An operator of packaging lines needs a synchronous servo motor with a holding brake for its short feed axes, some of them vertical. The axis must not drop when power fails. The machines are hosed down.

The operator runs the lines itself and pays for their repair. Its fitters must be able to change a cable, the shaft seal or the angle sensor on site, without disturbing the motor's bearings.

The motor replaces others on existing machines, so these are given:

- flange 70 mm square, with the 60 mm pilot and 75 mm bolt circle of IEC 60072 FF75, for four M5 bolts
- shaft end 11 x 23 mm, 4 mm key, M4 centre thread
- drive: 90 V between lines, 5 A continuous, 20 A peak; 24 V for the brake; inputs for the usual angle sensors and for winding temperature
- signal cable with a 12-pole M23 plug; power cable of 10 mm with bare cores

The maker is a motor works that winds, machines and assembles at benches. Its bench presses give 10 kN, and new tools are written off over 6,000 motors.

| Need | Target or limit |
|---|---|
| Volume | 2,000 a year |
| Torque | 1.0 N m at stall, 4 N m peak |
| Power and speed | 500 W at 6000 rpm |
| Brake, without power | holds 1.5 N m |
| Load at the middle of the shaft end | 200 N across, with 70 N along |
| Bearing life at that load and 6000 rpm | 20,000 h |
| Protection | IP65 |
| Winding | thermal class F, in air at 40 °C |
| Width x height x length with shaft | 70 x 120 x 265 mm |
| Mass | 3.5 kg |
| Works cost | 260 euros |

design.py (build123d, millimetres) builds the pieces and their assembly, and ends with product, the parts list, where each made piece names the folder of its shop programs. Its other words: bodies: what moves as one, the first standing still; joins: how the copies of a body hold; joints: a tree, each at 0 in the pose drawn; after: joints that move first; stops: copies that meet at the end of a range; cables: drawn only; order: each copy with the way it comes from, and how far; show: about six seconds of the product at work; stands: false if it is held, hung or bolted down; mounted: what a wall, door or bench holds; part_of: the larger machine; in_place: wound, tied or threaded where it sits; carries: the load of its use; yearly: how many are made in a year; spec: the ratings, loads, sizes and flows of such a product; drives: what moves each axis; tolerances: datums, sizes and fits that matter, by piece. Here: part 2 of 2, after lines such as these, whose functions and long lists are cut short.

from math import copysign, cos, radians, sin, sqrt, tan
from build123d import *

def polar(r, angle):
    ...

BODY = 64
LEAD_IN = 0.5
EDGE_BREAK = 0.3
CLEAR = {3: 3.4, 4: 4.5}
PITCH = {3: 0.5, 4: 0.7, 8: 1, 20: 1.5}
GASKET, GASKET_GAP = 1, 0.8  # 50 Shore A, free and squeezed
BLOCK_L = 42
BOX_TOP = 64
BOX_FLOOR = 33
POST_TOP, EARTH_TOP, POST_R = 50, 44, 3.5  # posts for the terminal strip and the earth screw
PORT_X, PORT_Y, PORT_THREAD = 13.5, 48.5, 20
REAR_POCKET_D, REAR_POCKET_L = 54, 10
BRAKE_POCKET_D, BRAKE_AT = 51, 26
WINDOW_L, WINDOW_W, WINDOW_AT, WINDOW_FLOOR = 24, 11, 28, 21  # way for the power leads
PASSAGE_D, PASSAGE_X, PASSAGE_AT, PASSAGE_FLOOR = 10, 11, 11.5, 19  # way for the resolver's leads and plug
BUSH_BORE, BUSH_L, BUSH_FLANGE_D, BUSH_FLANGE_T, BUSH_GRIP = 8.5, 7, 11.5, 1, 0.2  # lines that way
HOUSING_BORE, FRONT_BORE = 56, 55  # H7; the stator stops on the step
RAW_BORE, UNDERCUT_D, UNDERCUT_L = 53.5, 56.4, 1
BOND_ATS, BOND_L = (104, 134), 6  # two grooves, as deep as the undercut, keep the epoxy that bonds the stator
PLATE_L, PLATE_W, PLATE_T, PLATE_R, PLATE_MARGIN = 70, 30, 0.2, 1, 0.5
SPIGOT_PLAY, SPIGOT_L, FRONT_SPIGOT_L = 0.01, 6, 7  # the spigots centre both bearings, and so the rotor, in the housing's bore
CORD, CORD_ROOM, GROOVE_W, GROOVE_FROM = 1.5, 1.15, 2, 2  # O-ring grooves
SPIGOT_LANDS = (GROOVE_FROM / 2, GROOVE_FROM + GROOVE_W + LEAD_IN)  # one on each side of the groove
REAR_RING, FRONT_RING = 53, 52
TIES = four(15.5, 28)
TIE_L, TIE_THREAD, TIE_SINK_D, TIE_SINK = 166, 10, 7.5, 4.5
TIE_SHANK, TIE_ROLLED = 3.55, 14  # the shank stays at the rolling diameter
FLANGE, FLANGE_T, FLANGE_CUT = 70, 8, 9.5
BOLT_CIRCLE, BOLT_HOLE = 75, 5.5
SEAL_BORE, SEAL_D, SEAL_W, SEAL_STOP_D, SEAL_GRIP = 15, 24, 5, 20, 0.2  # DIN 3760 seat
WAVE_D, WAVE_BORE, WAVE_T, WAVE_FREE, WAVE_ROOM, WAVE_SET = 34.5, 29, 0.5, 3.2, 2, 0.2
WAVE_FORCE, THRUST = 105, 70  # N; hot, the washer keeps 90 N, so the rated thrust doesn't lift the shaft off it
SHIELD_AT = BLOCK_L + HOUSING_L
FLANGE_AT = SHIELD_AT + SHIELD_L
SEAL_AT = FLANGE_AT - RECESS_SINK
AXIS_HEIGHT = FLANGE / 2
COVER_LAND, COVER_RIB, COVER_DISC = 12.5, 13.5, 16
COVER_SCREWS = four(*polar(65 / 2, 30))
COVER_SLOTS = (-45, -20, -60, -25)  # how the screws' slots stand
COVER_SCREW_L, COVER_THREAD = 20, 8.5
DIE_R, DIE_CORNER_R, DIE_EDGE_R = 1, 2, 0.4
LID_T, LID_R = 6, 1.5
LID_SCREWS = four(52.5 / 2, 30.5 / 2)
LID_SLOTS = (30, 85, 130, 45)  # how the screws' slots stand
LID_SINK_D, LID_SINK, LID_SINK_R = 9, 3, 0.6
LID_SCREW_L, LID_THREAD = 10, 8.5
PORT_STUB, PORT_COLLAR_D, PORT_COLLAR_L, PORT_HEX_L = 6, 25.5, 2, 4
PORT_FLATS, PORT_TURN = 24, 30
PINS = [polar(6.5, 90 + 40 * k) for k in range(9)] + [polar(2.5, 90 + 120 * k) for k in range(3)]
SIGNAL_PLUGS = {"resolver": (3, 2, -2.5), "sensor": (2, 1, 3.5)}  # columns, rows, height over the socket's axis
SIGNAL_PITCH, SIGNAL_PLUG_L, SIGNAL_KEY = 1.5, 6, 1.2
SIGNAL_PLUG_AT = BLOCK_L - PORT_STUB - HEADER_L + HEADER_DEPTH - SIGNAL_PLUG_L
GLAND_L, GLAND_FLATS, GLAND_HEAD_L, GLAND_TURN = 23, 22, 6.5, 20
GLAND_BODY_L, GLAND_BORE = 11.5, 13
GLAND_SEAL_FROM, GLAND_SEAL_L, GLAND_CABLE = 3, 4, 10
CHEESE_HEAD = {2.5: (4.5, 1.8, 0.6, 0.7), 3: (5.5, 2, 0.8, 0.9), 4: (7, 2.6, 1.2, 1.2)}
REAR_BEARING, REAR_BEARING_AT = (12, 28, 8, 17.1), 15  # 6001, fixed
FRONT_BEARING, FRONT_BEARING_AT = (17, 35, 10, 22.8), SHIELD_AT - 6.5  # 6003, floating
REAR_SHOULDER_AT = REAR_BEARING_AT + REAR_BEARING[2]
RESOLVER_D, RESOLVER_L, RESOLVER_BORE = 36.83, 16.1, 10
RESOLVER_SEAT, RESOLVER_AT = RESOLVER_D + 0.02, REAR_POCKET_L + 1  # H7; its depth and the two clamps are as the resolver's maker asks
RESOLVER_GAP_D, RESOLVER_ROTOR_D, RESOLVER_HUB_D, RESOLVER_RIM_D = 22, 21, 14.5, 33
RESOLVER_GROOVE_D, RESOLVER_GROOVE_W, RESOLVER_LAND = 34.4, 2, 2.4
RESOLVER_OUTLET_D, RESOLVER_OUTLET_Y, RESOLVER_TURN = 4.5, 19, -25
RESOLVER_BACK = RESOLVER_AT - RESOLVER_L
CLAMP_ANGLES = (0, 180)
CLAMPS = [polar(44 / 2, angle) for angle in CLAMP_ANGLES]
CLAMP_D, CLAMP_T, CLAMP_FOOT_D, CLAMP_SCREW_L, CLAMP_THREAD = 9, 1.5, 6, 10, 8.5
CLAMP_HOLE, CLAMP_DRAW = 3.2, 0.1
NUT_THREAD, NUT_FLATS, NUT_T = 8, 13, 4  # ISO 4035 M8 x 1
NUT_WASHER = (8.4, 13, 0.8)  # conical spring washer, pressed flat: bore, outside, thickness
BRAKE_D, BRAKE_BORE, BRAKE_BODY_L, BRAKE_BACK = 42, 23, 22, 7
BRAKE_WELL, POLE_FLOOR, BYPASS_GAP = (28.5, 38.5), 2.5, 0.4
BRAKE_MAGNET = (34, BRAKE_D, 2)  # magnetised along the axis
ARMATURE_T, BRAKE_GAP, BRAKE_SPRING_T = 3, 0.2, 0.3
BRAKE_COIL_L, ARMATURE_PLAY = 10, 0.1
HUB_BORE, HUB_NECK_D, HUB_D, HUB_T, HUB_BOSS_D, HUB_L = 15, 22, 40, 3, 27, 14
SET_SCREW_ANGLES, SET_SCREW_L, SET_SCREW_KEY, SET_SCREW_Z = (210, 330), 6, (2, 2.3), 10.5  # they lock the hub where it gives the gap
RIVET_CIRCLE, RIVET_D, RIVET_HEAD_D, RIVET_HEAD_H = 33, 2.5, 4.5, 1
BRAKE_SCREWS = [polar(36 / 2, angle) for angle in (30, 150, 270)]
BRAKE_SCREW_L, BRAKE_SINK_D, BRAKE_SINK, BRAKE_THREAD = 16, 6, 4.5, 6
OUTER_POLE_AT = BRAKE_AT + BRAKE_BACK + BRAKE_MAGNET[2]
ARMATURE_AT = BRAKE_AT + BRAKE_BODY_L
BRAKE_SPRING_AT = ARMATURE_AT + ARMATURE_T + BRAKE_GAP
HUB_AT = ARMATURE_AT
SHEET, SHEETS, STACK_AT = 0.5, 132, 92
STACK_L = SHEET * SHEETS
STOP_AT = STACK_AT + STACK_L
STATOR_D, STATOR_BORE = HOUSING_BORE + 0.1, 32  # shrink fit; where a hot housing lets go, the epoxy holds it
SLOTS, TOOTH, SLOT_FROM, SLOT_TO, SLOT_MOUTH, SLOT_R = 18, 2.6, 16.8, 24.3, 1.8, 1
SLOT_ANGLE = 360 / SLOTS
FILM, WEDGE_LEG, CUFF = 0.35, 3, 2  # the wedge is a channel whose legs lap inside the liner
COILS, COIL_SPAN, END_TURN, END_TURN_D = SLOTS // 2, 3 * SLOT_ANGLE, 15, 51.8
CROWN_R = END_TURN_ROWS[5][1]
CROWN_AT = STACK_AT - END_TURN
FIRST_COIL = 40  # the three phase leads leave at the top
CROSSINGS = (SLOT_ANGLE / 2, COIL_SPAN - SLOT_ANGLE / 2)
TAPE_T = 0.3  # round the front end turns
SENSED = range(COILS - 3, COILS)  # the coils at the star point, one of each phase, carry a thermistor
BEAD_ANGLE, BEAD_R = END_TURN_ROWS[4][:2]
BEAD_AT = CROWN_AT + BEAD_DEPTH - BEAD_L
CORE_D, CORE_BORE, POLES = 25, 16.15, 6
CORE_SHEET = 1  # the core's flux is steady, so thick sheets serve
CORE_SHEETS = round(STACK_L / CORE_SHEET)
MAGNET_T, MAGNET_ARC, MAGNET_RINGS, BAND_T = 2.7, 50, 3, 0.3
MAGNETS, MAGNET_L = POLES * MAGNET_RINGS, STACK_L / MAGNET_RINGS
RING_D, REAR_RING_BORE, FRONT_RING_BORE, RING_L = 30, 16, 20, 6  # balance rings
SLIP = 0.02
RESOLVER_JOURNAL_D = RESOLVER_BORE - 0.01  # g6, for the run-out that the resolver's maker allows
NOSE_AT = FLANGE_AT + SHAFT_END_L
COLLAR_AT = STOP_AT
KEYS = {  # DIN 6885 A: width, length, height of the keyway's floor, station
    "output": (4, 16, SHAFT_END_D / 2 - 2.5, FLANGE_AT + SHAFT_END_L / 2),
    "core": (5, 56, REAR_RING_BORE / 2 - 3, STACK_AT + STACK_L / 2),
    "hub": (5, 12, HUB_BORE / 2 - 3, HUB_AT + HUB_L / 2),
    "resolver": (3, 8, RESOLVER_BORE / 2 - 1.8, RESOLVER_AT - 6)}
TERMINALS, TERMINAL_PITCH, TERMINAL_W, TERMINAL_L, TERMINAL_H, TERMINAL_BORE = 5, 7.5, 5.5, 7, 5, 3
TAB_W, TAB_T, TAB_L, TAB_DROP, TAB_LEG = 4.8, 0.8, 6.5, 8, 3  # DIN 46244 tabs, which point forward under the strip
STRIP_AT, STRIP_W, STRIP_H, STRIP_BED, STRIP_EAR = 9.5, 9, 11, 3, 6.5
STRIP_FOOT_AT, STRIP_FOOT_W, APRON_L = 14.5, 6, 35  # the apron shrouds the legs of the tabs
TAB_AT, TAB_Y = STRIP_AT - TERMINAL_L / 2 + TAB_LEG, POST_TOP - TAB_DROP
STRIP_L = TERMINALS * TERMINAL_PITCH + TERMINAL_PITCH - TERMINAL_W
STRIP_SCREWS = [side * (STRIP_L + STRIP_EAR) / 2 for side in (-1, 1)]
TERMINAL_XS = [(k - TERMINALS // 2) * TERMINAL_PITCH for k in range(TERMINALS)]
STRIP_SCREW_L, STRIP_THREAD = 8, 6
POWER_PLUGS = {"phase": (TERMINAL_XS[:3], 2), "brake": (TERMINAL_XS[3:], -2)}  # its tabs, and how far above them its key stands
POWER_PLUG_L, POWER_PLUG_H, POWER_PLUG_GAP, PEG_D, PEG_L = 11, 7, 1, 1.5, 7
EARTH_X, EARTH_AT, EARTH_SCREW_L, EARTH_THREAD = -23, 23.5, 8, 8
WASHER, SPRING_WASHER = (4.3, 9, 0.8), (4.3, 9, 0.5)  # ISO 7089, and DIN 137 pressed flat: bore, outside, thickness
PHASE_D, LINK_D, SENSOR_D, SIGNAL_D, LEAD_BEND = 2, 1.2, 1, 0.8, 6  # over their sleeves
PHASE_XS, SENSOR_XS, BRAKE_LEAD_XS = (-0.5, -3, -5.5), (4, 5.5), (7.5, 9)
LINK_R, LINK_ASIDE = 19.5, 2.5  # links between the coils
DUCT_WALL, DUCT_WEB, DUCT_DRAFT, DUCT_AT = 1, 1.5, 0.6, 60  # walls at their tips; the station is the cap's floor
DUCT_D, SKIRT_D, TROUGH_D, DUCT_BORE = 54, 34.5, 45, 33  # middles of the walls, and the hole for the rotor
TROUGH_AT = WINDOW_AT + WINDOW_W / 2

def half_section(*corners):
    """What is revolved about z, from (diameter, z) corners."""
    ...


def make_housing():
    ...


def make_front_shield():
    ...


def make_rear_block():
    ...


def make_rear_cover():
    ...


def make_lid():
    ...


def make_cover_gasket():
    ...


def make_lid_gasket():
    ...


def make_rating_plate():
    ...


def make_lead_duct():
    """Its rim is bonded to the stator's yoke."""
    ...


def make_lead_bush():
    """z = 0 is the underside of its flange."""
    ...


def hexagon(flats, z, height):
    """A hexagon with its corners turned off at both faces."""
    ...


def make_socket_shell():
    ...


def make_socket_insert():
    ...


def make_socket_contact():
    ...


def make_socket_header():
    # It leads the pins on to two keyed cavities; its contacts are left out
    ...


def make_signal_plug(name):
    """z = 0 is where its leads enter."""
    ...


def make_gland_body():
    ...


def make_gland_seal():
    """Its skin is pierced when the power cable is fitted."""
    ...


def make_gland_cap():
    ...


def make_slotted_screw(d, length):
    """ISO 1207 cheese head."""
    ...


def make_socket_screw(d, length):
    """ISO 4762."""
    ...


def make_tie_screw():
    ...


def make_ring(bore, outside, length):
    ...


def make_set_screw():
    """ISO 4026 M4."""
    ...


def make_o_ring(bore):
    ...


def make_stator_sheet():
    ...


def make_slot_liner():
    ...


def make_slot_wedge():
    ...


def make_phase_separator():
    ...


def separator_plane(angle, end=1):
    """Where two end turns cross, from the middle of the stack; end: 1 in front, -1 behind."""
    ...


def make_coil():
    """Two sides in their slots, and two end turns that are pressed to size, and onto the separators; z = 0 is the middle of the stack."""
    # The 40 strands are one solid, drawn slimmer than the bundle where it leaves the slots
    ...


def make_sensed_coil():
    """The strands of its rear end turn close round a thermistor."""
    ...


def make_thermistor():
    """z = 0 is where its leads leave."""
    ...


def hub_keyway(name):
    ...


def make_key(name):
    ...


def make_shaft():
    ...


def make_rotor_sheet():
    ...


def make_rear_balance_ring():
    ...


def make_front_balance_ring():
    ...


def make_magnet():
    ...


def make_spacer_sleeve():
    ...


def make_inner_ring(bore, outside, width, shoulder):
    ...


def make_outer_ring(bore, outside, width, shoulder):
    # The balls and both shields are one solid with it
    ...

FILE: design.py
def make_wave_washer():
    """Three waves, drawn as fitted and a little into the faces that they press on."""
    rise = (WAVE_ROOM + WAVE_SET - WAVE_T) / 2
    with BuildPart() as washer:
        with BuildLine() as rims:
            for d in (WAVE_BORE, WAVE_D):
                Spline(*[(*polar(d / 2, a), rise * (1 + cos(radians(3 * a)))) for a in range(0, 360, 15)], periodic=True)
        extrude(Face.make_surface_from_curves(*rims.edges()), WAVE_T, dir=(0, 0, 1))
    return washer.part


def make_shaft_seal():
    """z = 0 is the open side, which faces the water or gear oil outside; the lip is drawn free, a little under the shaft."""
    d = SEAL_BORE
    with BuildPart() as seal:
        revolve(half_section((SEAL_D - 2, 0), (SEAL_D + SEAL_GRIP, 0), (SEAL_D + SEAL_GRIP, SEAL_W - 1), (SEAL_D - 2 * EDGE_BREAK, SEAL_W), (d + 1, SEAL_W),
                             (d + 1, 3), (d - 2 * SEAL_GRIP, 1.5), (d + 1, 0.5), (d + 3.5, 0.5), (d + 3, SEAL_W - 1), (SEAL_D - 2, SEAL_W - 1)), Axis.Z)
    return seal.part


def make_brake_body():
    """Flange and inner pole; its pilot clamps the fixed bearing's outer ring."""
    pilot, pilot_d = BRAKE_AT - REAR_SHOULDER_AT, REAR_BEARING[1] - 2 * SLIP
    with BuildPart() as body:
        revolve(half_section((BRAKE_BORE, -pilot), (pilot_d - 2 * EDGE_BREAK, -pilot), (pilot_d, EDGE_BREAK - pilot), (pilot_d, 0), (BRAKE_D, 0),
                             (BRAKE_D, BRAKE_BACK), (BRAKE_WELL[0], BRAKE_BACK), (BRAKE_WELL[0], BRAKE_BODY_L), (BRAKE_BORE, BRAKE_BODY_L)), Axis.Z)
        with BuildSketch(), Locations(*BRAKE_SCREWS):
            Circle(3 / 2)
        extrude(amount=BRAKE_THREAD, mode=Mode.SUBTRACT)
    return body.part


def make_brake_outer_pole():
    """A cup that stands on the magnet; the bypass gap parts its floor from the inner pole."""
    bore, length = BRAKE_WELL[0] + 2 * BYPASS_GAP, ARMATURE_AT - OUTER_POLE_AT
    with BuildPart() as pole:
        revolve(half_section((bore, 0), (BRAKE_D, 0), (BRAKE_D, length), (BRAKE_WELL[1], length), (BRAKE_WELL[1], POLE_FLOOR), (bore, POLE_FLOOR)), Axis.Z)
    return pole.part


def rivets(start, z, length):
    """Three rivets that stand on z and end in heads."""
    with BuildPart() as three:
        with BuildSketch(Plane.XY.offset(z)), PolarLocations(RIVET_CIRCLE / 2, 3, start):
            Circle(RIVET_D / 2)
        extrude(amount=length)
        with BuildSketch(Plane.XY.offset(z + length)), PolarLocations(RIVET_CIRCLE / 2, 3, start):
            Circle(RIVET_HEAD_D / 2)
        extrude(amount=copysign(RIVET_HEAD_H, length))
    return three.part


def make_brake_armature():
    with BuildPart() as armature:
        add(make_ring(HUB_NECK_D + ARMATURE_PLAY, BRAKE_D, ARMATURE_T))
        with Locations((0, 0, ARMATURE_T)), PolarLocations(RIVET_CIRCLE / 2, 3, 60):
            Hole(RIVET_HEAD_D / 2 + EDGE_BREAK, 1.5 * RIVET_HEAD_H)
        add(rivets(0, ARMATURE_T, BRAKE_GAP + BRAKE_SPRING_T))
    return armature.part


def make_brake_diaphragm():
    with BuildPart() as spring:
        add(make_ring(2 * RIVET_CIRCLE - HUB_D, HUB_D, BRAKE_SPRING_T))
        with PolarLocations(RIVET_CIRCLE / 2, 6):
            Hole(RIVET_D / 2 + SLIP)
    return spring.part


def make_brake_hub():
    neck = BRAKE_SPRING_AT + BRAKE_SPRING_T - HUB_AT
    with BuildPart() as hub:
        revolve(half_section((HUB_BORE, 0), (HUB_NECK_D, 0), (HUB_NECK_D, neck), (HUB_D, neck), (HUB_D, neck + HUB_T), (HUB_BOSS_D, neck + HUB_T),
                             (HUB_BOSS_D, HUB_L), (HUB_BORE + 2 * EDGE_BREAK, HUB_L), (HUB_BORE, HUB_L - EDGE_BREAK)), Axis.Z)
        extrude(hub_keyway("hub"), HUB_L, mode=Mode.SUBTRACT)
        with BuildSketch(*[Plane((0, 0, SET_SCREW_Z), z_dir=polar(1, angle)) for angle in SET_SCREW_ANGLES]):
            Circle(4 / 2)
        extrude(amount=HUB_D / 2, mode=Mode.SUBTRACT)
        with PolarLocations(RIVET_CIRCLE / 2, 3):
            Hole(RIVET_HEAD_D / 2 + EDGE_BREAK)
        add(rivets(60, neck, -BRAKE_SPRING_T))
    return hub.part


def make_resolver_stator():
    with BuildPart() as stator:
        add(make_ring(RESOLVER_GAP_D, RESOLVER_D, RESOLVER_L))
        for z in (RESOLVER_LAND, RESOLVER_L - RESOLVER_LAND - RESOLVER_GROOVE_W):
            revolve(half_section((RESOLVER_GROOVE_D, z), (BRAKE_D, z), (BRAKE_D, z + RESOLVER_GROOVE_W),
                                 (RESOLVER_GROOVE_D, z + RESOLVER_GROOVE_W)), Axis.Z, mode=Mode.SUBTRACT)
        with Locations((0, 0, 0), (0, 0, RESOLVER_L)):
            Cylinder(RESOLVER_RIM_D / 2, 2 * EDGE_BREAK, mode=Mode.SUBTRACT)
        with BuildSketch(Plane((0, RESOLVER_OUTLET_Y, RESOLVER_L / 2), z_dir=(0, -1, 0))):
            Circle(RESOLVER_OUTLET_D / 2)
        extrude(amount=RESOLVER_OUTLET_Y - RESOLVER_RIM_D / 2)
    return stator.part


def make_resolver_rotor():
    with BuildPart() as rotor:
        revolve(half_section((RESOLVER_BORE, 0), (RESOLVER_HUB_D, 0), (RESOLVER_HUB_D, EDGE_BREAK), (RESOLVER_ROTOR_D, EDGE_BREAK),
                             (RESOLVER_ROTOR_D, RESOLVER_L - EDGE_BREAK), (RESOLVER_HUB_D, RESOLVER_L - EDGE_BREAK), (RESOLVER_HUB_D, RESOLVER_L),
                             (RESOLVER_BORE + 2 * EDGE_BREAK, RESOLVER_L), (RESOLVER_BORE, RESOLVER_L - EDGE_BREAK)), Axis.Z)
        extrude(hub_keyway("resolver"), RESOLVER_L, mode=Mode.SUBTRACT)
    return rotor.part


def make_resolver_clamp():
    """z = 0 bears in the resolver's groove; the heel stands just clear, so that the screw presses on the resolver."""
    heel = RESOLVER_LAND - (RESOLVER_AT - REAR_POCKET_L) - CLAMP_DRAW
    with BuildPart() as clamp:
        revolve(half_section((CLAMP_HOLE, -CLAMP_T), (CLAMP_D, -CLAMP_T), (CLAMP_D, 0), (CLAMP_FOOT_D, 0), (CLAMP_FOOT_D, heel), (CLAMP_HOLE, heel)), Axis.Z)
        split(bisect_by=Plane.YZ.offset(CLAMP_FOOT_D / 2 + EDGE_BREAK), keep=Keep.BOTTOM)
    return clamp.part


def make_nut():
    with BuildPart() as nut:
        add(hexagon(NUT_FLATS, 0, NUT_T))
        Hole(NUT_THREAD / 2)
    return nut.part


def tabs(xs):
    """The tabs, seen from the front."""
    with BuildSketch() as sketch:
        with Locations(*[(x, 0) for x in xs]):
            Rectangle(TAB_T, TAB_W)
    return sketch.sketch


def apron_plane():
    """Where the tabs leave the strip, from its underside; the normal points forward."""
    return Plane((0, STRIP_AT - TAB_AT, -TAB_DROP), x_dir=(1, 0, 0), z_dir=(0, -1, 0))


def tab_leg():
    """From a terminal down through the strip's bed and apron."""
    with BuildPart() as leg:
        with BuildSketch(apron_plane()), Locations((0, -TAB_W / 2)):
            Rectangle(TAB_T, TAB_W / 2 + TAB_DROP + STRIP_BED, align=(Align.CENTER, Align.MIN))
        extrude(amount=-TAB_LEG)
    return leg.part


def peg(name):
    """Keys a plug under the terminal strip."""
    xs, y = POWER_PLUGS[name]
    with BuildSketch() as sketch:
        with Locations((xs[0] + TERMINAL_PITCH / 2, y)):
            Circle(PEG_D / 2)
    return sketch.sketch


def make_terminal_strip():
    """Its y points to the rear."""
    bottom, leg = (Align.CENTER, Align.CENTER, Align.MIN), tab_leg()
    with BuildPart() as strip:
        with BuildSketch(), Locations((0, STRIP_AT - STRIP_FOOT_AT)):
            RectangleRounded(STRIP_L + 2 * STRIP_EAR, STRIP_FOOT_W, DIE_CORNER_R)
            with GridLocations(STRIP_L + STRIP_EAR, 0, 2, 1):
                Circle(CLEAR[3] / 2, mode=Mode.SUBTRACT)
        extrude(amount=STRIP_BED)
        Box(STRIP_L, STRIP_W, STRIP_H, align=bottom)
        with Locations((0, 0, STRIP_BED)), GridLocations(TERMINAL_PITCH, 0, TERMINALS, 1):
            Box(TERMINAL_W, STRIP_W, STRIP_H, align=bottom, mode=Mode.SUBTRACT)
        with Locations((0, (STRIP_W + TERMINAL_L) / 4)):
            Box(STRIP_L, (STRIP_W - TERMINAL_L) / 2, STRIP_H, align=bottom)  # shuts the terminals off from the box's wall
        with BuildSketch(apron_plane()), Locations((0, -POWER_PLUG_H / 2)):
            Rectangle(APRON_L, POWER_PLUG_H / 2 + TAB_DROP, align=(Align.CENTER, Align.MIN))
        extrude(amount=STRIP_AT - STRIP_W / 2 - TAB_AT)
        with GridLocations(TERMINAL_PITCH, 0, TERMINALS, 1):
            add(leg, mode=Mode.SUBTRACT)
        for name in POWER_PLUGS:
            extrude(apron_plane() * peg(name), PEG_L)
    return strip.part


def make_terminal():
    """A brass block with its clamping screw: the power cable's core enters from the front, and the motor's plug grips the tab below."""
    # Block and screw are one solid
    head_d, head_h, slot_w, slot_depth = CHEESE_HEAD[2.5]
    with BuildPart() as terminal:
        Box(TERMINAL_W, TERMINAL_L, TERMINAL_H, align=(Align.CENTER, Align.CENTER, Align.MIN))
        add(Pos(0, 0, -STRIP_BED) * tab_leg())
        extrude(Pos(0, 0, -STRIP_BED) * (apron_plane() * tabs([0])), TAB_L)
        with BuildSketch(Plane((0, -TERMINAL_L / 2, TERMINAL_H / 2), z_dir=(0, 1, 0))):
            Circle(TERMINAL_BORE / 2)
        extrude(amount=TERMINAL_L, mode=Mode.SUBTRACT)
        with BuildSketch(Plane.XY.offset(TERMINAL_H)):
            Circle(head_d / 2)
        extrude(amount=head_h)
        with Locations((0, 0, TERMINAL_H + head_h)):
            Box(slot_w, TERMINAL_L, 2 * slot_depth, mode=Mode.SUBTRACT)
    return terminal.part


def make_power_plug(name):
    """z = 0 bears on the strip's apron."""
    # A housing with a crimped receptacle for each tab, as one solid
    xs, _ = POWER_PLUGS[name]
    with BuildPart() as plug:
        with BuildSketch(), Locations(((xs[0] + xs[-1]) / 2, 0)):
            RectangleRounded(len(xs) * TERMINAL_PITCH - POWER_PLUG_GAP, POWER_PLUG_H, DIE_R)
        extrude(amount=POWER_PLUG_L)
        for opening in (tabs(xs), peg(name)):
            extrude(opening, PEG_L + LEAD_IN, mode=Mode.SUBTRACT)
    return plug.part


# Places: the shaft points along +y of the product
MOTOR = Plane((0, 0, AXIS_HEIGHT), x_dir=(-1, 0, 0), z_dir=(0, 1, 0))
FRONT, REAR, ABOVE = [0, 1, 0], [0, -1, 0], [0, 0, 1]


def forward(at, x=0, y=0, turn=0):
    return MOTOR.location * Location((x, y, at), (0, 0, turn))


def rearward(at, x=0, y=0, turn=0):
    return MOTOR.location * Location((x, y, at), (180, 0, turn))


def upward(at, x, y, turn=0):
    return MOTOR.location * Location((x, y, at), (-90, 0, turn))


def in_keyway(name):
    return upward(KEYS[name][3], 0, KEYS[name][2])


def on_hub(angle):
    """A set screw with its tip on the shaft."""
    top = polar((HUB_BORE - SLIP) / 2 + SET_SCREW_L, angle)
    return MOTOR.location * Plane((*top, HUB_AT + SET_SCREW_Z), z_dir=top).location


def point(x, y, at):
    return [-x, at, AXIS_HEIGHT + y]


def way(x, y, z):
    return [-x, z, y]


def coil_angle(k):
    return FIRST_COIL + k * 360 / COILS


def between_coils(k, end):
    return forward(STACK_AT + STACK_L / 2, turn=coil_angle(k)) * separator_plane(CROSSINGS[1], end).location


def magnet_angle(k):
    """The middle of a magnet; the core's key lies under a pole."""
    return 90 + k % POLES * 360 / POLES + (k // POLES - 1) * SLOT_ANGLE / MAGNET_RINGS


def on_core(k):
    return forward(STACK_AT + k // POLES * MAGNET_L, turn=magnet_angle(k) - MAGNET_ARC / 2)


def crown(k, aside=0, r=CROWN_R):
    """The top of a coil's rear end turn."""
    return polar(r, coil_angle(k) + COIL_SPAN / 2 + aside)


def bead(k, out=0):
    """The thermistor in a coil."""
    return polar(BEAD_R + out, coil_angle(k) + BEAD_ANGLE)


def lead(d, colour, *stops):
    return {"d": d, "finish": f"{colour} plastic", "through": [["frame", point(*place), way(*heading)] for place, heading in stops]}

def wiring():
    back, ahead, up = (0, 0, -1), (0, 0, 1), (0, 1, 0)
    in_trough = (TROUGH_D + PHASE_D) / 2 + 0.8 * DUCT_WALL
    bend = LEAD_BEND + PHASE_D / 4

    def through_window(x, toward):
        """Along the trough, and up, leaning toward that side of the box."""
        y = sqrt(in_trough ** 2 - x ** 2)
        rise = Vector(toward - x, TAB_Y - y).normalized()
        return [((x, y, DUCT_AT - DUCT_WEB), back), ((x, y, TROUGH_AT), back), (Vector(x, y, TROUGH_AT - bend) + rise * bend, rise)]

    def to_power_plug(x):
        return (x, TAB_Y, TAB_AT + POWER_PLUG_L), back

    def to_signal_plug(name, k):
        columns, rows, y = SIGNAL_PLUGS[name]
        across, high = k // rows - (columns - 1) / 2, k % rows - (rows - 1) / 2
        return (PORT_X + across * SIGNAL_PITCH, PORT_Y + y + high * SIGNAL_PITCH, SIGNAL_PLUG_AT), ahead

    def behind(k, r, far):
        """Round the cap, behind a coil."""
        return (*crown(k, r=r), CROWN_AT - far), (*crown(k, 90, 1), 0)

    def link(first, last, far, colour, to=-LINK_ASIDE):
        """From the finish of one coil to the start of another, or, at the star point, to its finish."""
        steps = [behind(k + 0.5, LINK_R, far) for k in range(first, last)]
        return lead(LINK_D, colour, ((*crown(first, LINK_ASIDE), CROWN_AT), back), *steps, ((*crown(last, to), CROWN_AT), ahead))

    def at_bead(k, side, heading):
        return (*bead(k, side * SENSOR_D / 2), BEAD_AT), heading

    cables = []
    for k, (x, terminal, colour) in enumerate(zip(PHASE_XS, TERMINAL_XS[2::-1], ("grey", "black", "brown"))):
        window, end = through_window(x, terminal), to_power_plug(terminal)
        rise = window[-1][1]
        turn = (Vector(end[0]) + (0, 0, bend) - rise * bend, rise)
        cables.append(lead(PHASE_D, colour, ((*crown(k, -LINK_ASIDE), CROWN_AT), back), *window, turn, end))
        cables += [link(k + j, k + j + 3, LEAD_BEND + 2 * (k + 1), colour) for j in (0, 3)]
    cables += [link(k, k + 1, LEAD_BEND, "white", LINK_ASIDE) for k in SENSED[:-1]]
    for x, terminal, colour in zip(BRAKE_LEAD_XS, TERMINAL_XS[3:], ("red", "blue")):
        cables.append(lead(LINK_D, colour, ((x, sqrt(BRAKE_D ** 2 / 4 - x ** 2), WINDOW_AT + 1), up), ((x, BOX_FLOOR - 2, WINDOW_AT + 1), up),
                           to_power_plug(terminal)))
    cables += [lead(SENSOR_D, "yellow", at_bead(k, -1, back), behind(k + 0.3, BEAD_R, LEAD_BEND + 1), at_bead(k + 1, 1, ahead)) for k in SENSED[:-1]]
    round_the_cap = [behind(k + 0.3, BEAD_R + 1, LEAD_BEND + 3) for k in SENSED]
    for k, start in enumerate(([at_bead(SENSED[-1], -1, back)], [at_bead(SENSED[0], 1, back), *round_the_cap])):
        (x, y, at), _ = end = to_signal_plug("sensor", k)
        cables.append(lead(SENSOR_D, "white", *start, *through_window(SENSOR_XS[k], SENSOR_XS[k]), ((x - 4, y - 4, at - 4), (1, 1, 0)), end))
    out, beside = Vector(*polar(1, 90 + RESOLVER_TURN)), Vector(*polar(1, RESOLVER_TURN))
    for k, colour in enumerate(("red", "black", "yellow", "blue", "orange", "grey")):
        x, z = (k // 2 - 1) * LINK_D, (0.5 - k % 2) * LINK_D
        outlet = out * RESOLVER_OUTLET_Y + beside * x + (0, 0, RESOLVER_AT - RESOLVER_L / 2 + z)
        bush = [((PASSAGE_X + x, y, PASSAGE_AT - 1 + z), up) for y in (BOX_FLOOR - BUSH_L + 1, BOX_FLOOR - 1)]
        under_plug = ((PASSAGE_X + x, BOX_FLOOR + 3.5 - z, TAB_AT + POWER_PLUG_L - 2), ahead)
        cables.append(lead(SIGNAL_D, colour, (outlet, out + (0, 0, 1)), *bush, under_plug, to_signal_plug("resolver", k)))
    return cables


def copies(name, count):
    return [f"{name}-{k + 1}" for k in range(count)]


def put(names, side, travel):
    return {"put": [names] if isinstance(names, str) else names, "from": side, "travel": travel}


if __name__ == "__main__":
    stator_sheet, rotor_sheet, liner, wedge, coil = make_stator_sheet(), make_rotor_sheet(), make_slot_liner(), make_slot_wedge(), make_coil()
    sensed_coil, thermistor, separator = make_sensed_coil(), make_thermistor(), make_phase_separator()
    magnet, clamp, terminal, contact = make_magnet(), make_resolver_clamp(), make_terminal(), make_socket_contact()
    port_ring, set_screw = make_o_ring(PORT_THREAD), make_set_screw()
    tie_screw, brake_screw = make_tie_screw(), make_socket_screw(3, BRAKE_SCREW_L)
    lid_screw, cover_screw = make_slotted_screw(4, LID_SCREW_L), make_slotted_screw(3, COVER_SCREW_L)
    clamp_screw, strip_screw = make_slotted_screw(3, CLAMP_SCREW_L), make_slotted_screw(3, STRIP_SCREW_L)
    groove, lid_y, clamp_at = GROOVE_FROM + GROOVE_W / 2, BOX_TOP + GASKET_GAP, RESOLVER_AT - RESOLVER_LAND
    squeeze = (GASKET - GASKET_GAP) / 2
    assembly = Compound(children=[
        forward(BLOCK_L) * make_housing(),  # Housing-1
        forward(SHIELD_AT) * make_front_shield(),  # Front shield-1
        forward(0) * make_rear_block(),  # Rear block-1
        rearward(-GASKET_GAP) * make_rear_cover(),  # Rear cover-1
        rearward(squeeze) * make_cover_gasket(),  # Cover gasket-1
        *[rearward(-GASKET_GAP - COVER_LAND, x, y, turn) * cover_screw for (x, y), turn in zip(COVER_SCREWS, COVER_SLOTS)],  # Cover screw
        upward(BLOCK_L / 2, 0, lid_y) * make_lid(),  # Lid-1
        upward(BLOCK_L / 2, 0, BOX_TOP - squeeze) * make_lid_gasket(),  # Lid gasket-1
        *[upward(BLOCK_L / 2 - y, x, lid_y + LID_T - LID_SINK, turn) * lid_screw for (x, y), turn in zip(LID_SCREWS, LID_SLOTS)],  # Lid screw
        upward(SHIELD_AT - PLATE_MARGIN - PLATE_L / 2, 0, BODY / 2) * make_rating_plate(),  # Rating plate-1
        *[forward(FLANGE_AT - TIE_SINK, x, y) * tie_screw for x, y in TIES],  # Tie screw
        forward(BLOCK_L + groove) * make_o_ring(REAR_RING),  # Rear O-ring-1
        forward(SHIELD_AT - groove) * make_o_ring(FRONT_RING),  # Front O-ring-1
        *[forward(STACK_AT + k * SHEET) * stator_sheet for k in range(SHEETS)],  # Stator sheet
        *[forward(STACK_AT - CUFF, turn=k * SLOT_ANGLE) * liner for k in range(SLOTS)],  # Slot liner
        *[forward(STACK_AT - CUFF, turn=k * SLOT_ANGLE) * wedge for k in range(SLOTS)],  # Slot wedge
        *[forward(STACK_AT + STACK_L / 2, turn=coil_angle(k)) * coil for k in range(SENSED[0])],  # Coil
        *[forward(STACK_AT + STACK_L / 2, turn=coil_angle(k)) * sensed_coil for k in SENSED],  # Sensed coil
        *[forward(BEAD_AT, *bead(k)) * thermistor for k in SENSED],  # Thermistor
        *[between_coils(k, end) * separator for end in (-1, 1) for k in range(COILS)],  # Phase separator
        forward(STOP_AT + CUFF) * make_ring(END_TURN_D, END_TURN_D + 2 * TAPE_T, END_TURN - CUFF),  # End turn tape-1
        forward(0) * make_shaft(),  # Shaft-1
        in_keyway("output") * make_key("output"),  # Output key-1
        in_keyway("core") * make_key("core"),  # Core key-1
        in_keyway("hub") * make_key("hub"),  # Hub key-1
        in_keyway("resolver") * make_key("resolver"),  # Resolver key-1
        *[forward(STACK_AT + k * CORE_SHEET) * rotor_sheet for k in range(CORE_SHEETS)],  # Rotor sheet
        forward(STACK_AT - RING_L) * make_rear_balance_ring(),  # Rear balance ring-1
        forward(COLLAR_AT) * make_front_balance_ring(),  # Front balance ring-1
        *[on_core(k) * magnet for k in range(0, MAGNETS, 2)],  # North magnet
        *[on_core(k) * magnet for k in range(1, MAGNETS, 2)],  # South magnet
        forward(STACK_AT) * make_ring(CORE_D + 2 * MAGNET_T, CORE_D + 2 * (MAGNET_T + BAND_T), STACK_L),  # Rotor band-1
        forward(FRONT_BEARING_AT) * make_inner_ring(*FRONT_BEARING),  # Front bearing inner-1
        forward(FRONT_BEARING_AT) * make_outer_ring(*FRONT_BEARING),  # Front bearing outer-1
        forward(FRONT_BEARING_AT + FRONT_BEARING[2] - WAVE_SET / 2) * make_wave_washer(),  # Wave washer-1
        rearward(SEAL_AT) * make_shaft_seal(),  # Shaft seal-1
        forward(REAR_BEARING_AT) * make_inner_ring(*REAR_BEARING),  # Rear bearing inner-1
        forward(REAR_BEARING_AT) * make_outer_ring(*REAR_BEARING),  # Rear bearing outer-1
        forward(RESOLVER_AT) * make_spacer_sleeve(),  # Spacer sleeve-1
        forward(BRAKE_AT) * make_brake_body(),  # Brake body-1
        forward(BRAKE_AT + BRAKE_BACK) * make_ring(*BRAKE_MAGNET),  # Brake magnet-1
        forward(OUTER_POLE_AT) * make_brake_outer_pole(),  # Brake outer pole-1
        forward(OUTER_POLE_AT + POLE_FLOOR) * make_ring(*BRAKE_WELL, BRAKE_COIL_L),  # Brake coil-1
        forward(ARMATURE_AT) * make_brake_armature(),  # Brake armature-1
        forward(BRAKE_SPRING_AT) * make_brake_diaphragm(),  # Brake diaphragm-1
        forward(HUB_AT) * make_brake_hub(),  # Brake hub-1
        *[on_hub(angle) * set_screw for angle in SET_SCREW_ANGLES],  # Hub set screw
        forward(0) * make_lead_duct(),  # Lead duct-1
        upward(PASSAGE_AT, PASSAGE_X, BOX_FLOOR) * make_lead_bush(),  # Lead bush-1
        *[rearward(REAR_POCKET_L + BRAKE_SINK, x, y) * brake_screw for x, y in BRAKE_SCREWS],  # Brake screw
        forward(RESOLVER_BACK, turn=RESOLVER_TURN) * make_resolver_stator(),  # Resolver stator-1
        forward(RESOLVER_BACK) * make_resolver_rotor(),  # Resolver rotor-1
        rearward(RESOLVER_BACK) * make_ring(*NUT_WASHER),  # Resolver washer-1
        rearward(RESOLVER_BACK - NUT_WASHER[2]) * make_nut(),  # Resolver nut-1
        *[forward(clamp_at, x, y, turn) * clamp for (x, y), turn in zip(CLAMPS, CLAMP_ANGLES)],  # Resolver clamp
        *[rearward(clamp_at - CLAMP_T, x, y) * clamp_screw for x, y in CLAMPS],  # Clamp screw
        upward(STRIP_AT, 0, POST_TOP) * make_terminal_strip(),  # Terminal strip-1
        *[upward(STRIP_AT, x, POST_TOP + STRIP_BED) * terminal for x in TERMINAL_XS],  # Terminal
        forward(TAB_AT, 0, TAB_Y) * make_power_plug("phase"),  # Phase plug-1
        forward(TAB_AT, 0, TAB_Y) * make_power_plug("brake"),  # Brake plug-1
        *[upward(STRIP_FOOT_AT, x, POST_TOP + STRIP_BED) * strip_screw for x in STRIP_SCREWS],  # Strip screw
        upward(EARTH_AT, EARTH_X, EARTH_TOP) * make_ring(*WASHER),  # Earth washer-1
        upward(EARTH_AT, EARTH_X, EARTH_TOP + WASHER[2]) * make_ring(*SPRING_WASHER),  # Earth lock washer-1
        upward(EARTH_AT, EARTH_X, EARTH_TOP + WASHER[2] + SPRING_WASHER[2]) * make_slotted_screw(4, EARTH_SCREW_L),  # Earth screw-1
        *[forward(BLOCK_L + CORD_ROOM / 2, x, PORT_Y) * port_ring for x in (PORT_X, -PORT_X)],  # Port O-ring
        forward(BLOCK_L, PORT_X, PORT_Y) * make_socket_shell(),  # Signal socket-1
        forward(BLOCK_L, PORT_X, PORT_Y) * make_socket_insert(),  # Socket insert-1
        *[forward(BLOCK_L, PORT_X + x, PORT_Y + y) * contact for x, y in PINS],  # Socket pin
        forward(BLOCK_L, PORT_X, PORT_Y) * make_socket_header(),  # Socket header-1
        forward(SIGNAL_PLUG_AT, PORT_X, PORT_Y) * make_signal_plug("resolver"),  # Resolver plug-1
        forward(SIGNAL_PLUG_AT, PORT_X, PORT_Y) * make_signal_plug("sensor"),  # Sensor plug-1
        forward(BLOCK_L, -PORT_X, PORT_Y, PORT_TURN) * make_gland_body(),  # Gland body-1
        forward(BLOCK_L, -PORT_X, PORT_Y) * make_gland_seal(),  # Gland seal-1
        forward(BLOCK_L, -PORT_X, PORT_Y, GLAND_TURN) * make_gland_cap(),  # Gland cap-1
    ])


def thread(male, d, start, end, x=0, y=0):
    return {"male": male, "d": d, "pitch": PITCH[d], "from": [x, y, start], "to": [x, y, end]}


def slotted(d, length, finish, lock=" with locking patch, DIN 267-28"):
    return {"bought": f"ISO 1207 slotted cheese head screw M{d}x{length}{lock}", "material": "steel", "finish": finish, "threads": [thread(True, d, 0, -length)]}


def bought(name, material, finish=None, **more):
    return {"bought": name, "material": material, "finish": finish or material, **more}


def fit(d, z, size):
    """The band of a round face on a piece's axis."""
    return {"at": [0, 0, z], "d": d, "size": size}


def sheets_between(start, end):
    return STATOR_SHEETS[round((start - STACK_AT) / SHEET):round((end - STACK_AT) / SHEET)]


PAINT = "#1e2021 paint"
BRAKE = "permanent-magnet holding brake 2 N m, 24 V 11 W"
RESOLVER = "hollow-shaft resolver size 15, one pole pair, 5 V 4 kHz, bore with keyway"
SOCKET = "M23 signal socket, 12 pins, IP67, M20 x 1.5 stub, keyed 6-way and 2-way header inside"
GLAND = "brass cable gland M20 x 1.5, IP65, with pierceable seal"
STRIP = "terminal strip, 5 poles, screw to 4.8 tab, 250 V 20 A"
MAGNET = f"NdFeB arc magnet N33UH, {MAGNET_ARC} degrees x {MAGNET_T} x {MAGNET_L:g}"
WIRE = "enamelled copper wire 2 x 0.60 mm, class F, 20 turns"
INSULATION = {"material": "PET", "finish": "#e9e2c6 plastic"}  # faced with aramid paper on both sides (NMN laminate, class F)
STATOR_SHEETS, ROTOR_SHEETS = copies("Stator sheet", SHEETS), copies("Rotor sheet", CORE_SHEETS)
LINERS, WEDGES, SEPARATORS = copies("Slot liner", SLOTS), copies("Slot wedge", SLOTS), copies("Phase separator", 2 * COILS)
COIL_COPIES, THERMISTORS = copies("Coil", SENSED[0]) + copies("Sensed coil", len(SENSED)), copies("Thermistor", len(SENSED))
MAGNET_COPIES = [f"{('North', 'South')[k % 2]} magnet-{k // 2 + 1}" for k in range(MAGNETS)]
BALANCE_RINGS, SET_SCREWS = ["Rear balance ring-1", "Front balance ring-1"], copies("Hub set screw", len(SET_SCREW_ANGLES))
BONDED_SHEETS = [sheet for at in BOND_ATS for sheet in sheets_between(at, at + BOND_L)]
SHRUNK_SHEETS = [sheet for start, end in zip((STACK_AT, *(at + BOND_L + SHEET for at in BOND_ATS)), (*(at - SHEET for at in BOND_ATS), STOP_AT - UNDERCUT_L))
                 for sheet in sheets_between(start, end)]
COIL_IN_SLOT = {round((coil_angle(k) + side) / SLOT_ANGLE) % SLOTS: name for k, name in enumerate(COIL_COPIES) for side in (0, COIL_SPAN)}

product = {
    "name": "Synchronous servo motor with holding brake",
    "yearly": 2000,
    "pieces": {
        "Housing": {"folder": "housing", "material": "aluminium 6063-T6", "finish": PAINT},
        "Front shield": {"folder": "front_shield", "material": "aluminium A356", "finish": PAINT},
        "Rear block": {"folder": "rear_block", "material": "aluminium A356", "finish": PAINT},
        "Rear cover": {"folder": "rear_cover", "material": "aluminium A380", "finish": PAINT},
        "Lid": {"folder": "lid", "material": "aluminium A380", "finish": PAINT},
        "Cover gasket": {"folder": "cover_gasket", "material": "rubber NBR", "finish": "black rubber"},
        "Lid gasket": {"folder": "lid_gasket", "material": "rubber NBR", "finish": "black rubber"},
        "Rating plate": {"folder": "rating_plate", "material": "PET", "finish": "#8f9095 plastic"},
        "Stator sheet": {"folder": "stator_sheet", "material": "electrical steel M400-50A", "finish": "steel"},  # sold with a weldable C-5 insulating coat on both faces
        "Rotor sheet": {"folder": "rotor_sheet", "material": "steel DC01", "finish": "steel"},
        "Slot liner": {"folder": "slot_liner", **INSULATION},
        "Slot wedge": {"folder": "slot_wedge", **INSULATION},
        "Phase separator": {"folder": "phase_separator", **INSULATION},
        "Lead duct": {"folder": "lead_duct", "material": "PPS-GF40", "finish": "#d9d6c8 plastic"},  # it lies on the class F winding
        "Shaft": {"folder": "shaft", "material": "steel C45", "finish": "steel"},
        "Rear balance ring": {"folder": "rear_balance_ring", "material": "brass C360", "finish": "brass"},
        "Front balance ring": {"folder": "front_balance_ring", "material": "brass C360", "finish": "brass"},
        "Spacer sleeve": {"folder": "spacer_sleeve", "material": "brass C360", "finish": "brass"},
        "Tie screw": {"folder": "tie_screw", "material": "bolt steel 23MnB4", "finish": "zinc steel", "threads": [thread(True, 4, TIE_ROLLED - TIE_L, -TIE_L)]},
        "Coil": bought(WIRE, "copper", grams=22),
        "Sensed coil": bought(WIRE, "copper", grams=22),
        "Thermistor": bought("bead of a triple PTC thermistor 140 C, DIN 44082, sleeved for 2.5 kV", "epoxy", "blue plastic", grams=0.1),
        "End turn tape": bought("glass insulating tape, 0.15 mm, class F", "glass fibre", "#e9e2c6 plastic", grams=1),
        "North magnet": bought(f"{MAGNET}, north outside", "NdFeB", "nickel", grams=5.4),
        "South magnet": bought(f"{MAGNET}, south outside", "NdFeB", "nickel", grams=5.4),
        "Rotor band": bought("glass banding tape in epoxy, 0.08 mm, class F", "glass fibre", "#b9b072 plastic", grams=3.3),
        "Output key": bought("DIN 6885 A parallel key 4x4x16", "steel"),
        "Core key": bought("DIN 6885 A parallel key 5x5x56", "steel"),
        "Hub key": bought("DIN 6885 A parallel key 5x5x12", "steel"),
        "Resolver key": bought("DIN 6885 A parallel key 3x3x8", "steel"),
        "Front bearing inner": {"bought": "BEARING 6003"},
        "Front bearing outer": {"bought": "BEARING 6003"},
        "Rear bearing inner": {"bought": "BEARING 6001"},
        "Rear bearing outer": {"bought": "BEARING 6001"},
        "Wave washer": bought(f"bearing preload wave washer {WAVE_D} x {WAVE_BORE} x {WAVE_T}, free height {WAVE_FREE}, {WAVE_FORCE} N at {WAVE_ROOM}",
                              "spring steel", "blackened steel", flexible=True),
        "Shaft seal": bought(f"radial lip seal {SEAL_BORE}x{SEAL_D}x{SEAL_W}, FKM, form A", "rubber FKM", "#6b3a26 plastic", grams=2),
        "Rear O-ring": {"bought": f"ORING {REAR_RING}x{CORD}"},  # all O-rings are FKM
        "Front O-ring": {"bought": f"ORING {FRONT_RING}x{CORD}"},
        "Port O-ring": {"bought": f"ORING {PORT_THREAD}x{CORD}"},
        "Brake body": bought(BRAKE, "steel", "zinc steel", grams=83, threads=[thread(False, 3, 0, BRAKE_THREAD, x, y) for x, y in BRAKE_SCREWS]),
        "Brake magnet": bought(BRAKE, "NdFeB", "nickel", grams=7),
        "Brake outer pole": bought(BRAKE, "steel", "zinc steel", grams=32),
        "Brake coil": bought(BRAKE, "copper", grams=24),
        "Brake armature": bought(BRAKE, "steel", grams=23),
        "Brake diaphragm": bought(BRAKE, "spring steel", "blackened steel", grams=2),
        "Brake hub": bought(BRAKE, "steel", grams=51, threads=[
            {"male": False, "d": 4, "pitch": PITCH[4], "from": [*polar(HUB_BOSS_D / 2, angle), SET_SCREW_Z], "to": [*polar(HUB_BORE / 2, angle), SET_SCREW_Z]}
            for angle in SET_SCREW_ANGLES]),
        "Hub set screw": {"bought": f"ISO4026 M4x{SET_SCREW_L}"},
        "Resolver stator": bought(RESOLVER, "steel", grams=65),
        "Resolver rotor": bought(RESOLVER, "steel", "copper", grams=25),
        "Resolver clamp": bought("servo mount clamp for size 15, M3", "stainless steel 304"),
        "Resolver washer": bought("serrated conical safety washer 8.4x13x0.8, free height 1.2", "spring steel", "blackened steel"),
        "Resolver nut": {"bought": "ISO4035 M8x1"},
        "Terminal strip": bought(STRIP, "PA6 V0", "#d9d6c8 plastic", grams=4),
        "Terminal": bought(STRIP, "brass", grams=1.6),
        "Phase plug": bought("keyed plug connector, 3 receptacles 4.8, 20 A", "PA6 V0", "white plastic", grams=3),
        "Brake plug": bought("keyed plug connector, 2 receptacles 4.8, 20 A", "PA6 V0", "white plastic", grams=2),
        "Signal socket": bought(SOCKET, "brass", "nickel", grams=29, threads=[thread(True, PORT_THREAD, 0, -PORT_STUB)]),
        "Socket insert": bought(SOCKET, "PBT-GF30 V0", "black plastic", grams=5),
        "Socket pin": bought(SOCKET, "brass", "gold", grams=0.2),
        "Socket header": bought(SOCKET, "PBT-GF30 V0", "black plastic", grams=1.5),
        "Resolver plug": bought("keyed crimp plug connector, 6-way, pitch 1.5, 1 A", "PA6 V0", "white plastic", grams=0.3),
        "Sensor plug": bought("keyed crimp plug connector, 2-way, pitch 1.5, 1 A", "PA6 V0", "white plastic", grams=0.1),
        "Gland body": bought(GLAND, "brass", "nickel", grams=26,
                             threads=[thread(True, PORT_THREAD, 0, -PORT_STUB), thread(False, PORT_THREAD, GLAND_BODY_L, GLAND_SEAL_FROM)]),
        "Gland seal": bought(GLAND, "rubber NBR", "black rubber", grams=2),
        "Gland cap": bought(GLAND, "brass", "nickel", grams=24, threads=[thread(True, PORT_THREAD, GLAND_L - GLAND_HEAD_L, GLAND_SEAL_FROM + GLAND_SEAL_L)]),
        "Brake screw": {"bought": f"ISO4762 M3x{BRAKE_SCREW_L}"},
        "Lid screw": slotted(4, LID_SCREW_L, PAINT),
        "Cover screw": slotted(3, COVER_SCREW_L, PAINT),
        "Clamp screw": slotted(3, CLAMP_SCREW_L, "zinc steel"),
        "Strip screw": slotted(3, STRIP_SCREW_L, "zinc steel"),
        "Earth screw": slotted(4, EARTH_SCREW_L, "zinc steel", lock=""),
        "Earth washer": {"bought": "ISO7089 M4"},
        "Earth lock washer": {"bought": "DIN137 M4"},
        "Lead bush": bought(f"flanged silicone cable grommet for a {PASSAGE_D} mm hole", "silicone", "black rubber", grams=0.2),
    },
    "bodies": {
        "frame": ["Housing-1"],
        "rotor": ["Shaft-1", "Output key-1", "Core key-1", "Hub key-1", "Resolver key-1", *ROTOR_SHEETS, *BALANCE_RINGS, *MAGNET_COPIES, "Rotor band-1",
                  "Front bearing inner-1", "Rear bearing inner-1", "Spacer sleeve-1", "Brake hub-1", "Brake diaphragm-1", *SET_SCREWS,
                  "Resolver rotor-1", "Resolver washer-1", "Resolver nut-1"],
        "armature": ["Brake armature-1"],
    },
    "joins": [
        *[[a, b, "weld"] for a, b in zip(STATOR_SHEETS[1:], STATOR_SHEETS)],  # six TIG seams along the round notches
        *[[sheet, "Housing-1", "press"] for sheet in SHRUNK_SHEETS],  # shrunk, not pressed: the housing is at 180 C
        *[[sheet, "Housing-1", "glue"] for sheet in BONDED_SHEETS],  # hot-curing epoxy: 2100 mm2 at 2 MPa hold over 100 N m by themselves
        *[[name, STATOR_SHEETS[SHEETS // 2], "glue"] for name in LINERS],  # varnish bonds a liner to every sheet; the middle one is named
        *[[COIL_IN_SLOT[k], name, "glue"] for k, name in enumerate(LINERS)],  # varnish
        *[[name, COIL_IN_SLOT[k], "glue"] for k, name in enumerate(WEDGES)],  # varnish
        *[[name, COIL_COPIES[k], "glue"] for name, k in zip(THERMISTORS, SENSED)],  # varnish
        *[[name, COIL_COPIES[k % COILS], "glue"] for k, name in enumerate(SEPARATORS)],  # varnish
        *[["End turn tape-1", name, "glue"] for name in COIL_COPIES],  # varnish
        ["Lead duct-1", STATOR_SHEETS[0], "glue"],  # epoxy
        *[[sheet, "Shaft-1", "glue"] for sheet in ROTOR_SHEETS],  # the key carries the torque; retaining compound fills the play
        # Hot-cured epoxy bonds a magnet to the 22 sheets under it; the middle one is named
        *[[name, ROTOR_SHEETS[(2 * (k // POLES) + 1) * CORE_SHEETS // (2 * MAGNET_RINGS)], "glue"] for k, name in enumerate(MAGNET_COPIES)],
        *[["Rotor band-1", name, "glue"] for name in MAGNET_COPIES],
        *[[name, "Shaft-1", "press"] for name in (*BALANCE_RINGS, "Front bearing inner-1", "Rear bearing inner-1", "Output key-1")],
        ["Lead bush-1", "Rear block-1", "press"],
        *[[plug, "Socket header-1", "press"] for plug in ("Resolver plug-1", "Sensor plug-1")],  # pushed in by hand; the contacts grip
        *[["Phase plug-1" if k < 3 else "Brake plug-1", name, "press"] for k, name in enumerate(copies("Terminal", TERMINALS))],  # likewise
        ["Shaft seal-1", "Front shield-1", "press"],
        ["Rating plate-1", "Housing-1", "glue"],  # self-adhesive
    ],
    "joints": [
        {"name": "shaft", "type": "hinge", "on": "frame", "moves": "rotor", "at": point(0, 0, FRONT_BEARING_AT), "axis": FRONT, "after": {"brake": BRAKE_GAP}},
        {"name": "brake", "type": "slide", "on": "rotor", "moves": "armature", "at": point(0, 0, ARMATURE_AT), "axis": FRONT, "range": [0, BRAKE_GAP]},
    ],
    "stops": [
        {"joint": "brake", "at": 0, "between": ["Brake armature-1", "Brake body-1"]},
        {"joint": "brake", "at": BRAKE_GAP, "between": ["Brake armature-1", "Brake diaphragm-1"]},
    ],
    "drives": [
        {"joint": "shaft", "by": ["Coil-1", "North magnet-1"], "rated": 0.8, "peak": 4, "speed": 6000 * 6, "brake": True},
        # The magnet closes the brake with 350 N (2 N m at 16.5 mm and a friction of 0.35); the coil, which stands still, only cancels that pull,
        # and the diaphragm lifts the armature in 25 ms
        {"joint": "brake", "by": ["Brake coil-1", "Brake armature-1"], "rated": 350, "peak": 350, "speed": 8, "with": "shaft"},
    ],
    # All rails come from the servo drive in its cabinet, which also holds the fuses, the current limit, the stop circuit and the brake's suppressor.
    # Phases, 90 V, 5 A (20 A peak): power cable through the gland, terminals 1 to 3, phase plug, sleeved PTFE leads AWG 20, three coils in series, star point.
    # Brake, 24 V DC, 0.46 A, from the drive's brake output: terminals 4 (red, plus) and 5, brake plug, leads of 0.25 mm2; it holds without current.
    # Resolver, 5 V, 4 kHz, 40 mA: six leads AWG 28 (excitation, sine, cosine), resolver plug, signal socket, the drive's resolver input.
    # Thermistors, 2.5 V, 1 mA: three in series, sleeved leads AWG 28 in their own channel, sensor plug, signal socket, the drive's temperature input.
    # Earth: the ring lug of the power cable's green and yellow core goes under the earth washer; post, pads and joint faces are free of paint.
    # The power cable is the machine builder's: its cores fan out over the motor's leads, in the 22 mm between gland and terminals.
    "cables": wiring(),
    "order": [
        {"group": "stator", "steps": [
            *[put(sheet, FRONT, 20) for sheet in STATOR_SHEETS],
            put(LINERS, REAR, 76),
            put(WEDGES, FRONT, 76),  # the inserter pushes them in with the coils, in one stroke
            *[{"put": [name], "in_place": "wound"} for name in COIL_COPIES],  # wound on a former and drawn in through the slots' mouths
            put(SEPARATORS[:COILS], REAR, 15),
            put(SEPARATORS[COILS:], FRONT, 15),
            put(THERMISTORS, REAR, 10),
            {"put": ["End turn tape-1"], "in_place": "wound"},
            put("Lead duct-1", REAR, 25)]},  # the leads are laid in its trough and varnished there with the winding; then their plugs are crimped on
        {"group": "housing", "steps": [
            {"put": ["Housing-1"]},
            put("@stator", REAR, 141)]},  # on a mandrel that keys in the slots' mouths, trough up, with epoxy in the housing's grooves
        {"group": "rotor", "steps": [
            {"put": ["Shaft-1"]},
            put("Core key-1", ABOVE, 15),
            *[put(sheet, REAR, 176) for sheet in ROTOR_SHEETS[::-1]],
            put("Rear balance ring-1", REAR, 110),
            put("Front balance ring-1", FRONT, 75),
            *[put(name, way(*polar(1, magnet_angle(k)), 0), 15) for k, name in enumerate(MAGNET_COPIES)],  # north and south in turn
            {"put": ["Rotor band-1"], "in_place": "wound"},
            put("Hub key-1", ABOVE, 15),
            put([f"Brake {part}-1" for part in ("hub", "diaphragm", "armature", "body", "magnet", "outer pole", "coil")], REAR, 80),
            put(["Rear bearing inner-1", "Rear bearing outer-1"], REAR, 40),
            # The gap is set, or reset, in the open: the rotor stands on that bearing's outer ring, as the wave washer will load it, and the released
            # brake lies on the same ring; the hub is lowered onto feelers of 0.2, and the screws get 2 N m, with thread locker
            *[put(name, way(*polar(1, angle), 0), 15) for name, angle in zip(SET_SCREWS, SET_SCREW_ANGLES)],
            put("Spacer sleeve-1", REAR, 35),
            put("Resolver key-1", ABOVE, 10)]},  # in line with a pole, which gives the resolver's zero roughly
        put("@rotor", FRONT, 20),  # it stands on the shaft's tail, on the press's anvil; a quill holds the output end, clear of the stator, until the block is on
        put("@housing", FRONT, 196),  # lowered over the rotor on the fixture's slide, which carries it from then on
        # The front bearing is wider than the stator's bore, so it follows the housing. It and a tubular ram ride on the quill; the ram bears on the
        # inner ring and the anvil on the shaft's tail, while the rear bearing's outer ring is still free
        put(["Front bearing inner-1", "Front bearing outer-1"], FRONT, 45),
        {"group": "block", "steps": [{"put": ["Rear block-1"]}, put("Rear O-ring-1", FRONT, 10), put("Lead bush-1", ABOVE, 45)]},
        # The anvil is drawn back, and the three plugs are lifted through the block's window while its pocket is still empty and open to view
        put("@block", REAR, 70),
        put(copies("Brake screw", len(BRAKE_SCREWS)), REAR, 40),  # 1 N m, with thread locker: 5 kN clamp the outer ring and hold the brake against 7 N m
        {"group": "shield", "steps": [{"put": ["Front shield-1"]}, put("Front O-ring-1", REAR, 10), put("Wave washer-1", REAR, 20)]},
        put("@shield", FRONT, 50),
        put(copies("Tie screw", len(TIES)), FRONT, 181),  # 1.2 N m, with thread locker; the hot housing stretches them further
        put("Shaft seal-1", FRONT, 35),  # its track on the shaft is induction hardened and ground
        put("Output key-1", ABOVE, 15),
        put(["Resolver rotor-1", "Resolver stator-1"], REAR, 30),  # its plug goes up through the bush first
        put("Resolver washer-1", REAR, 15),
        put("Resolver nut-1", REAR, 15),  # 5 N m (3 kN), with thread locker, the shaft held by its output key
        {"put": ["Resolver clamp-1"], "path": [way(1.2, 0, 0), way(0, 0, -25)]},

        {"put": ["Resolver clamp-2"], "path": [way(-1.2, 0, 0), way(0, 0, -25)]},
        put(copies("Clamp screw", len(CLAMPS)), REAR, 30),  # snug; the stator is turned to zero under them, and then they get 0.6 N m
        {"group": "socket", "steps": [{"put": ["Signal socket-1", "Socket insert-1", "Socket header-1", *copies("Socket pin", len(PINS))]},
                                      put("Port O-ring-1", REAR, 20)]},
        put("@socket", FRONT, 20),  # before the gland, which would be in its spanner's way
        {"group": "gland", "steps": [{"put": ["Gland body-1", "Gland seal-1", "Gland cap-1"]}, put("Port O-ring-2", REAR, 15)]},
        put("@gland", FRONT, 20),
        put(["Terminal strip-1", *copies("Terminal", TERMINALS)], ABOVE, 40),
        put(copies("Strip screw", len(STRIP_SCREWS)), ABOVE, 45),
        *[{"put": [plug], "path": [way(0, 0, 9), way(0, 30, 0)]} for plug in ("Phase plug-1", "Brake plug-1")],
        *[{"put": [plug], "path": [way(0, 0, -6), way(0, 30, 0)]} for plug in ("Resolver plug-1", "Sensor plug-1")],
        put("Earth washer-1", ABOVE, 40),
        put("Earth lock washer-1", ABOVE, 40),
        put("Earth screw-1", ABOVE, 45),
        put("Cover gasket-1", REAR, 20),
        put("Rear cover-1", REAR, 25),
        put(copies("Cover screw", len(COVER_SCREWS)), REAR, 30),
        put("Lid gasket-1", ABOVE, 15),
        put("Lid-1", ABOVE, 15),
        put(copies("Lid screw", len(LID_SCREWS)), ABOVE, 20),
        put("Rating plate-1", ABOVE, 15),
    ],
    "show": [
        {"move": {"brake": BRAKE_GAP}, "seconds": 0.4},
        {"move": {"shaft": 1080}, "seconds": 2.4},
        {"move": {"shaft": 900}, "seconds": 0.6},
        {"move": {"shaft": 720}, "seconds": 0.6},
        {"move": {"shaft": 0}, "seconds": 1.6},
        {"move": {"brake": 0}, "seconds": 0.4},
    ],
    "tolerances": {
        "Rear block": {"features": [*[fit(HOUSING_BORE - SPIGOT_PLAY, BLOCK_L + z, "js7") for z in SPIGOT_LANDS],
                                    fit(RESOLVER_SEAT, RESOLVER_AT - EDGE_BREAK, [-0.02, 0.005])]},  # H7 on the resolver's own diameter
        "Front shield": {"features": [fit(FRONT_BORE - SPIGOT_PLAY, -z, "js6") for z in SPIGOT_LANDS]},
        "Stator sheet": {"features": [fit(STATOR_D, SHEET / 2, [-0.06, 0.02])]},  # tight in the widest bore, which centres it
        "Shaft": {"features": [fit(RESOLVER_JOURNAL_D, RESOLVER_AT, "js6")]},
        "Rear balance ring": {"features": [fit(REAR_RING_BORE, RING_L / 2, "H7")]},
        "Front balance ring": {"features": [fit(FRONT_RING_BORE, RING_L / 2, "H7")]},
    },
    "carries": [{"on": ["Output key-1"], "newtons": 200}],  # a pulley's pull, which bears on the shaft's end round the key
    "stands": False,
    "mounted": ["Front shield-1"],
    "part_of": "machine axis",
    "spec": {
        "size": [FLANGE, NOSE_AT + GASKET_GAP + COVER_DISC, AXIS_HEIGHT + BOX_TOP + GASKET_GAP + LID_T],
        "grams": 2800,
        "mates": [["Front shield-1", f"PCD {BOLT_CIRCLE}"], ["Shaft-1", "M4"]],
        "volts": 90, "watts": 500, "ip": 65,
        "loads": [{"joint": "shaft", "newton_metres": 4},
                  *[{"on": "Shaft-1", "newtons": THRUST, "way": side, "at": point(0, 0, NOSE_AT)} for side in (REAR, FRONT)]],
    },
}
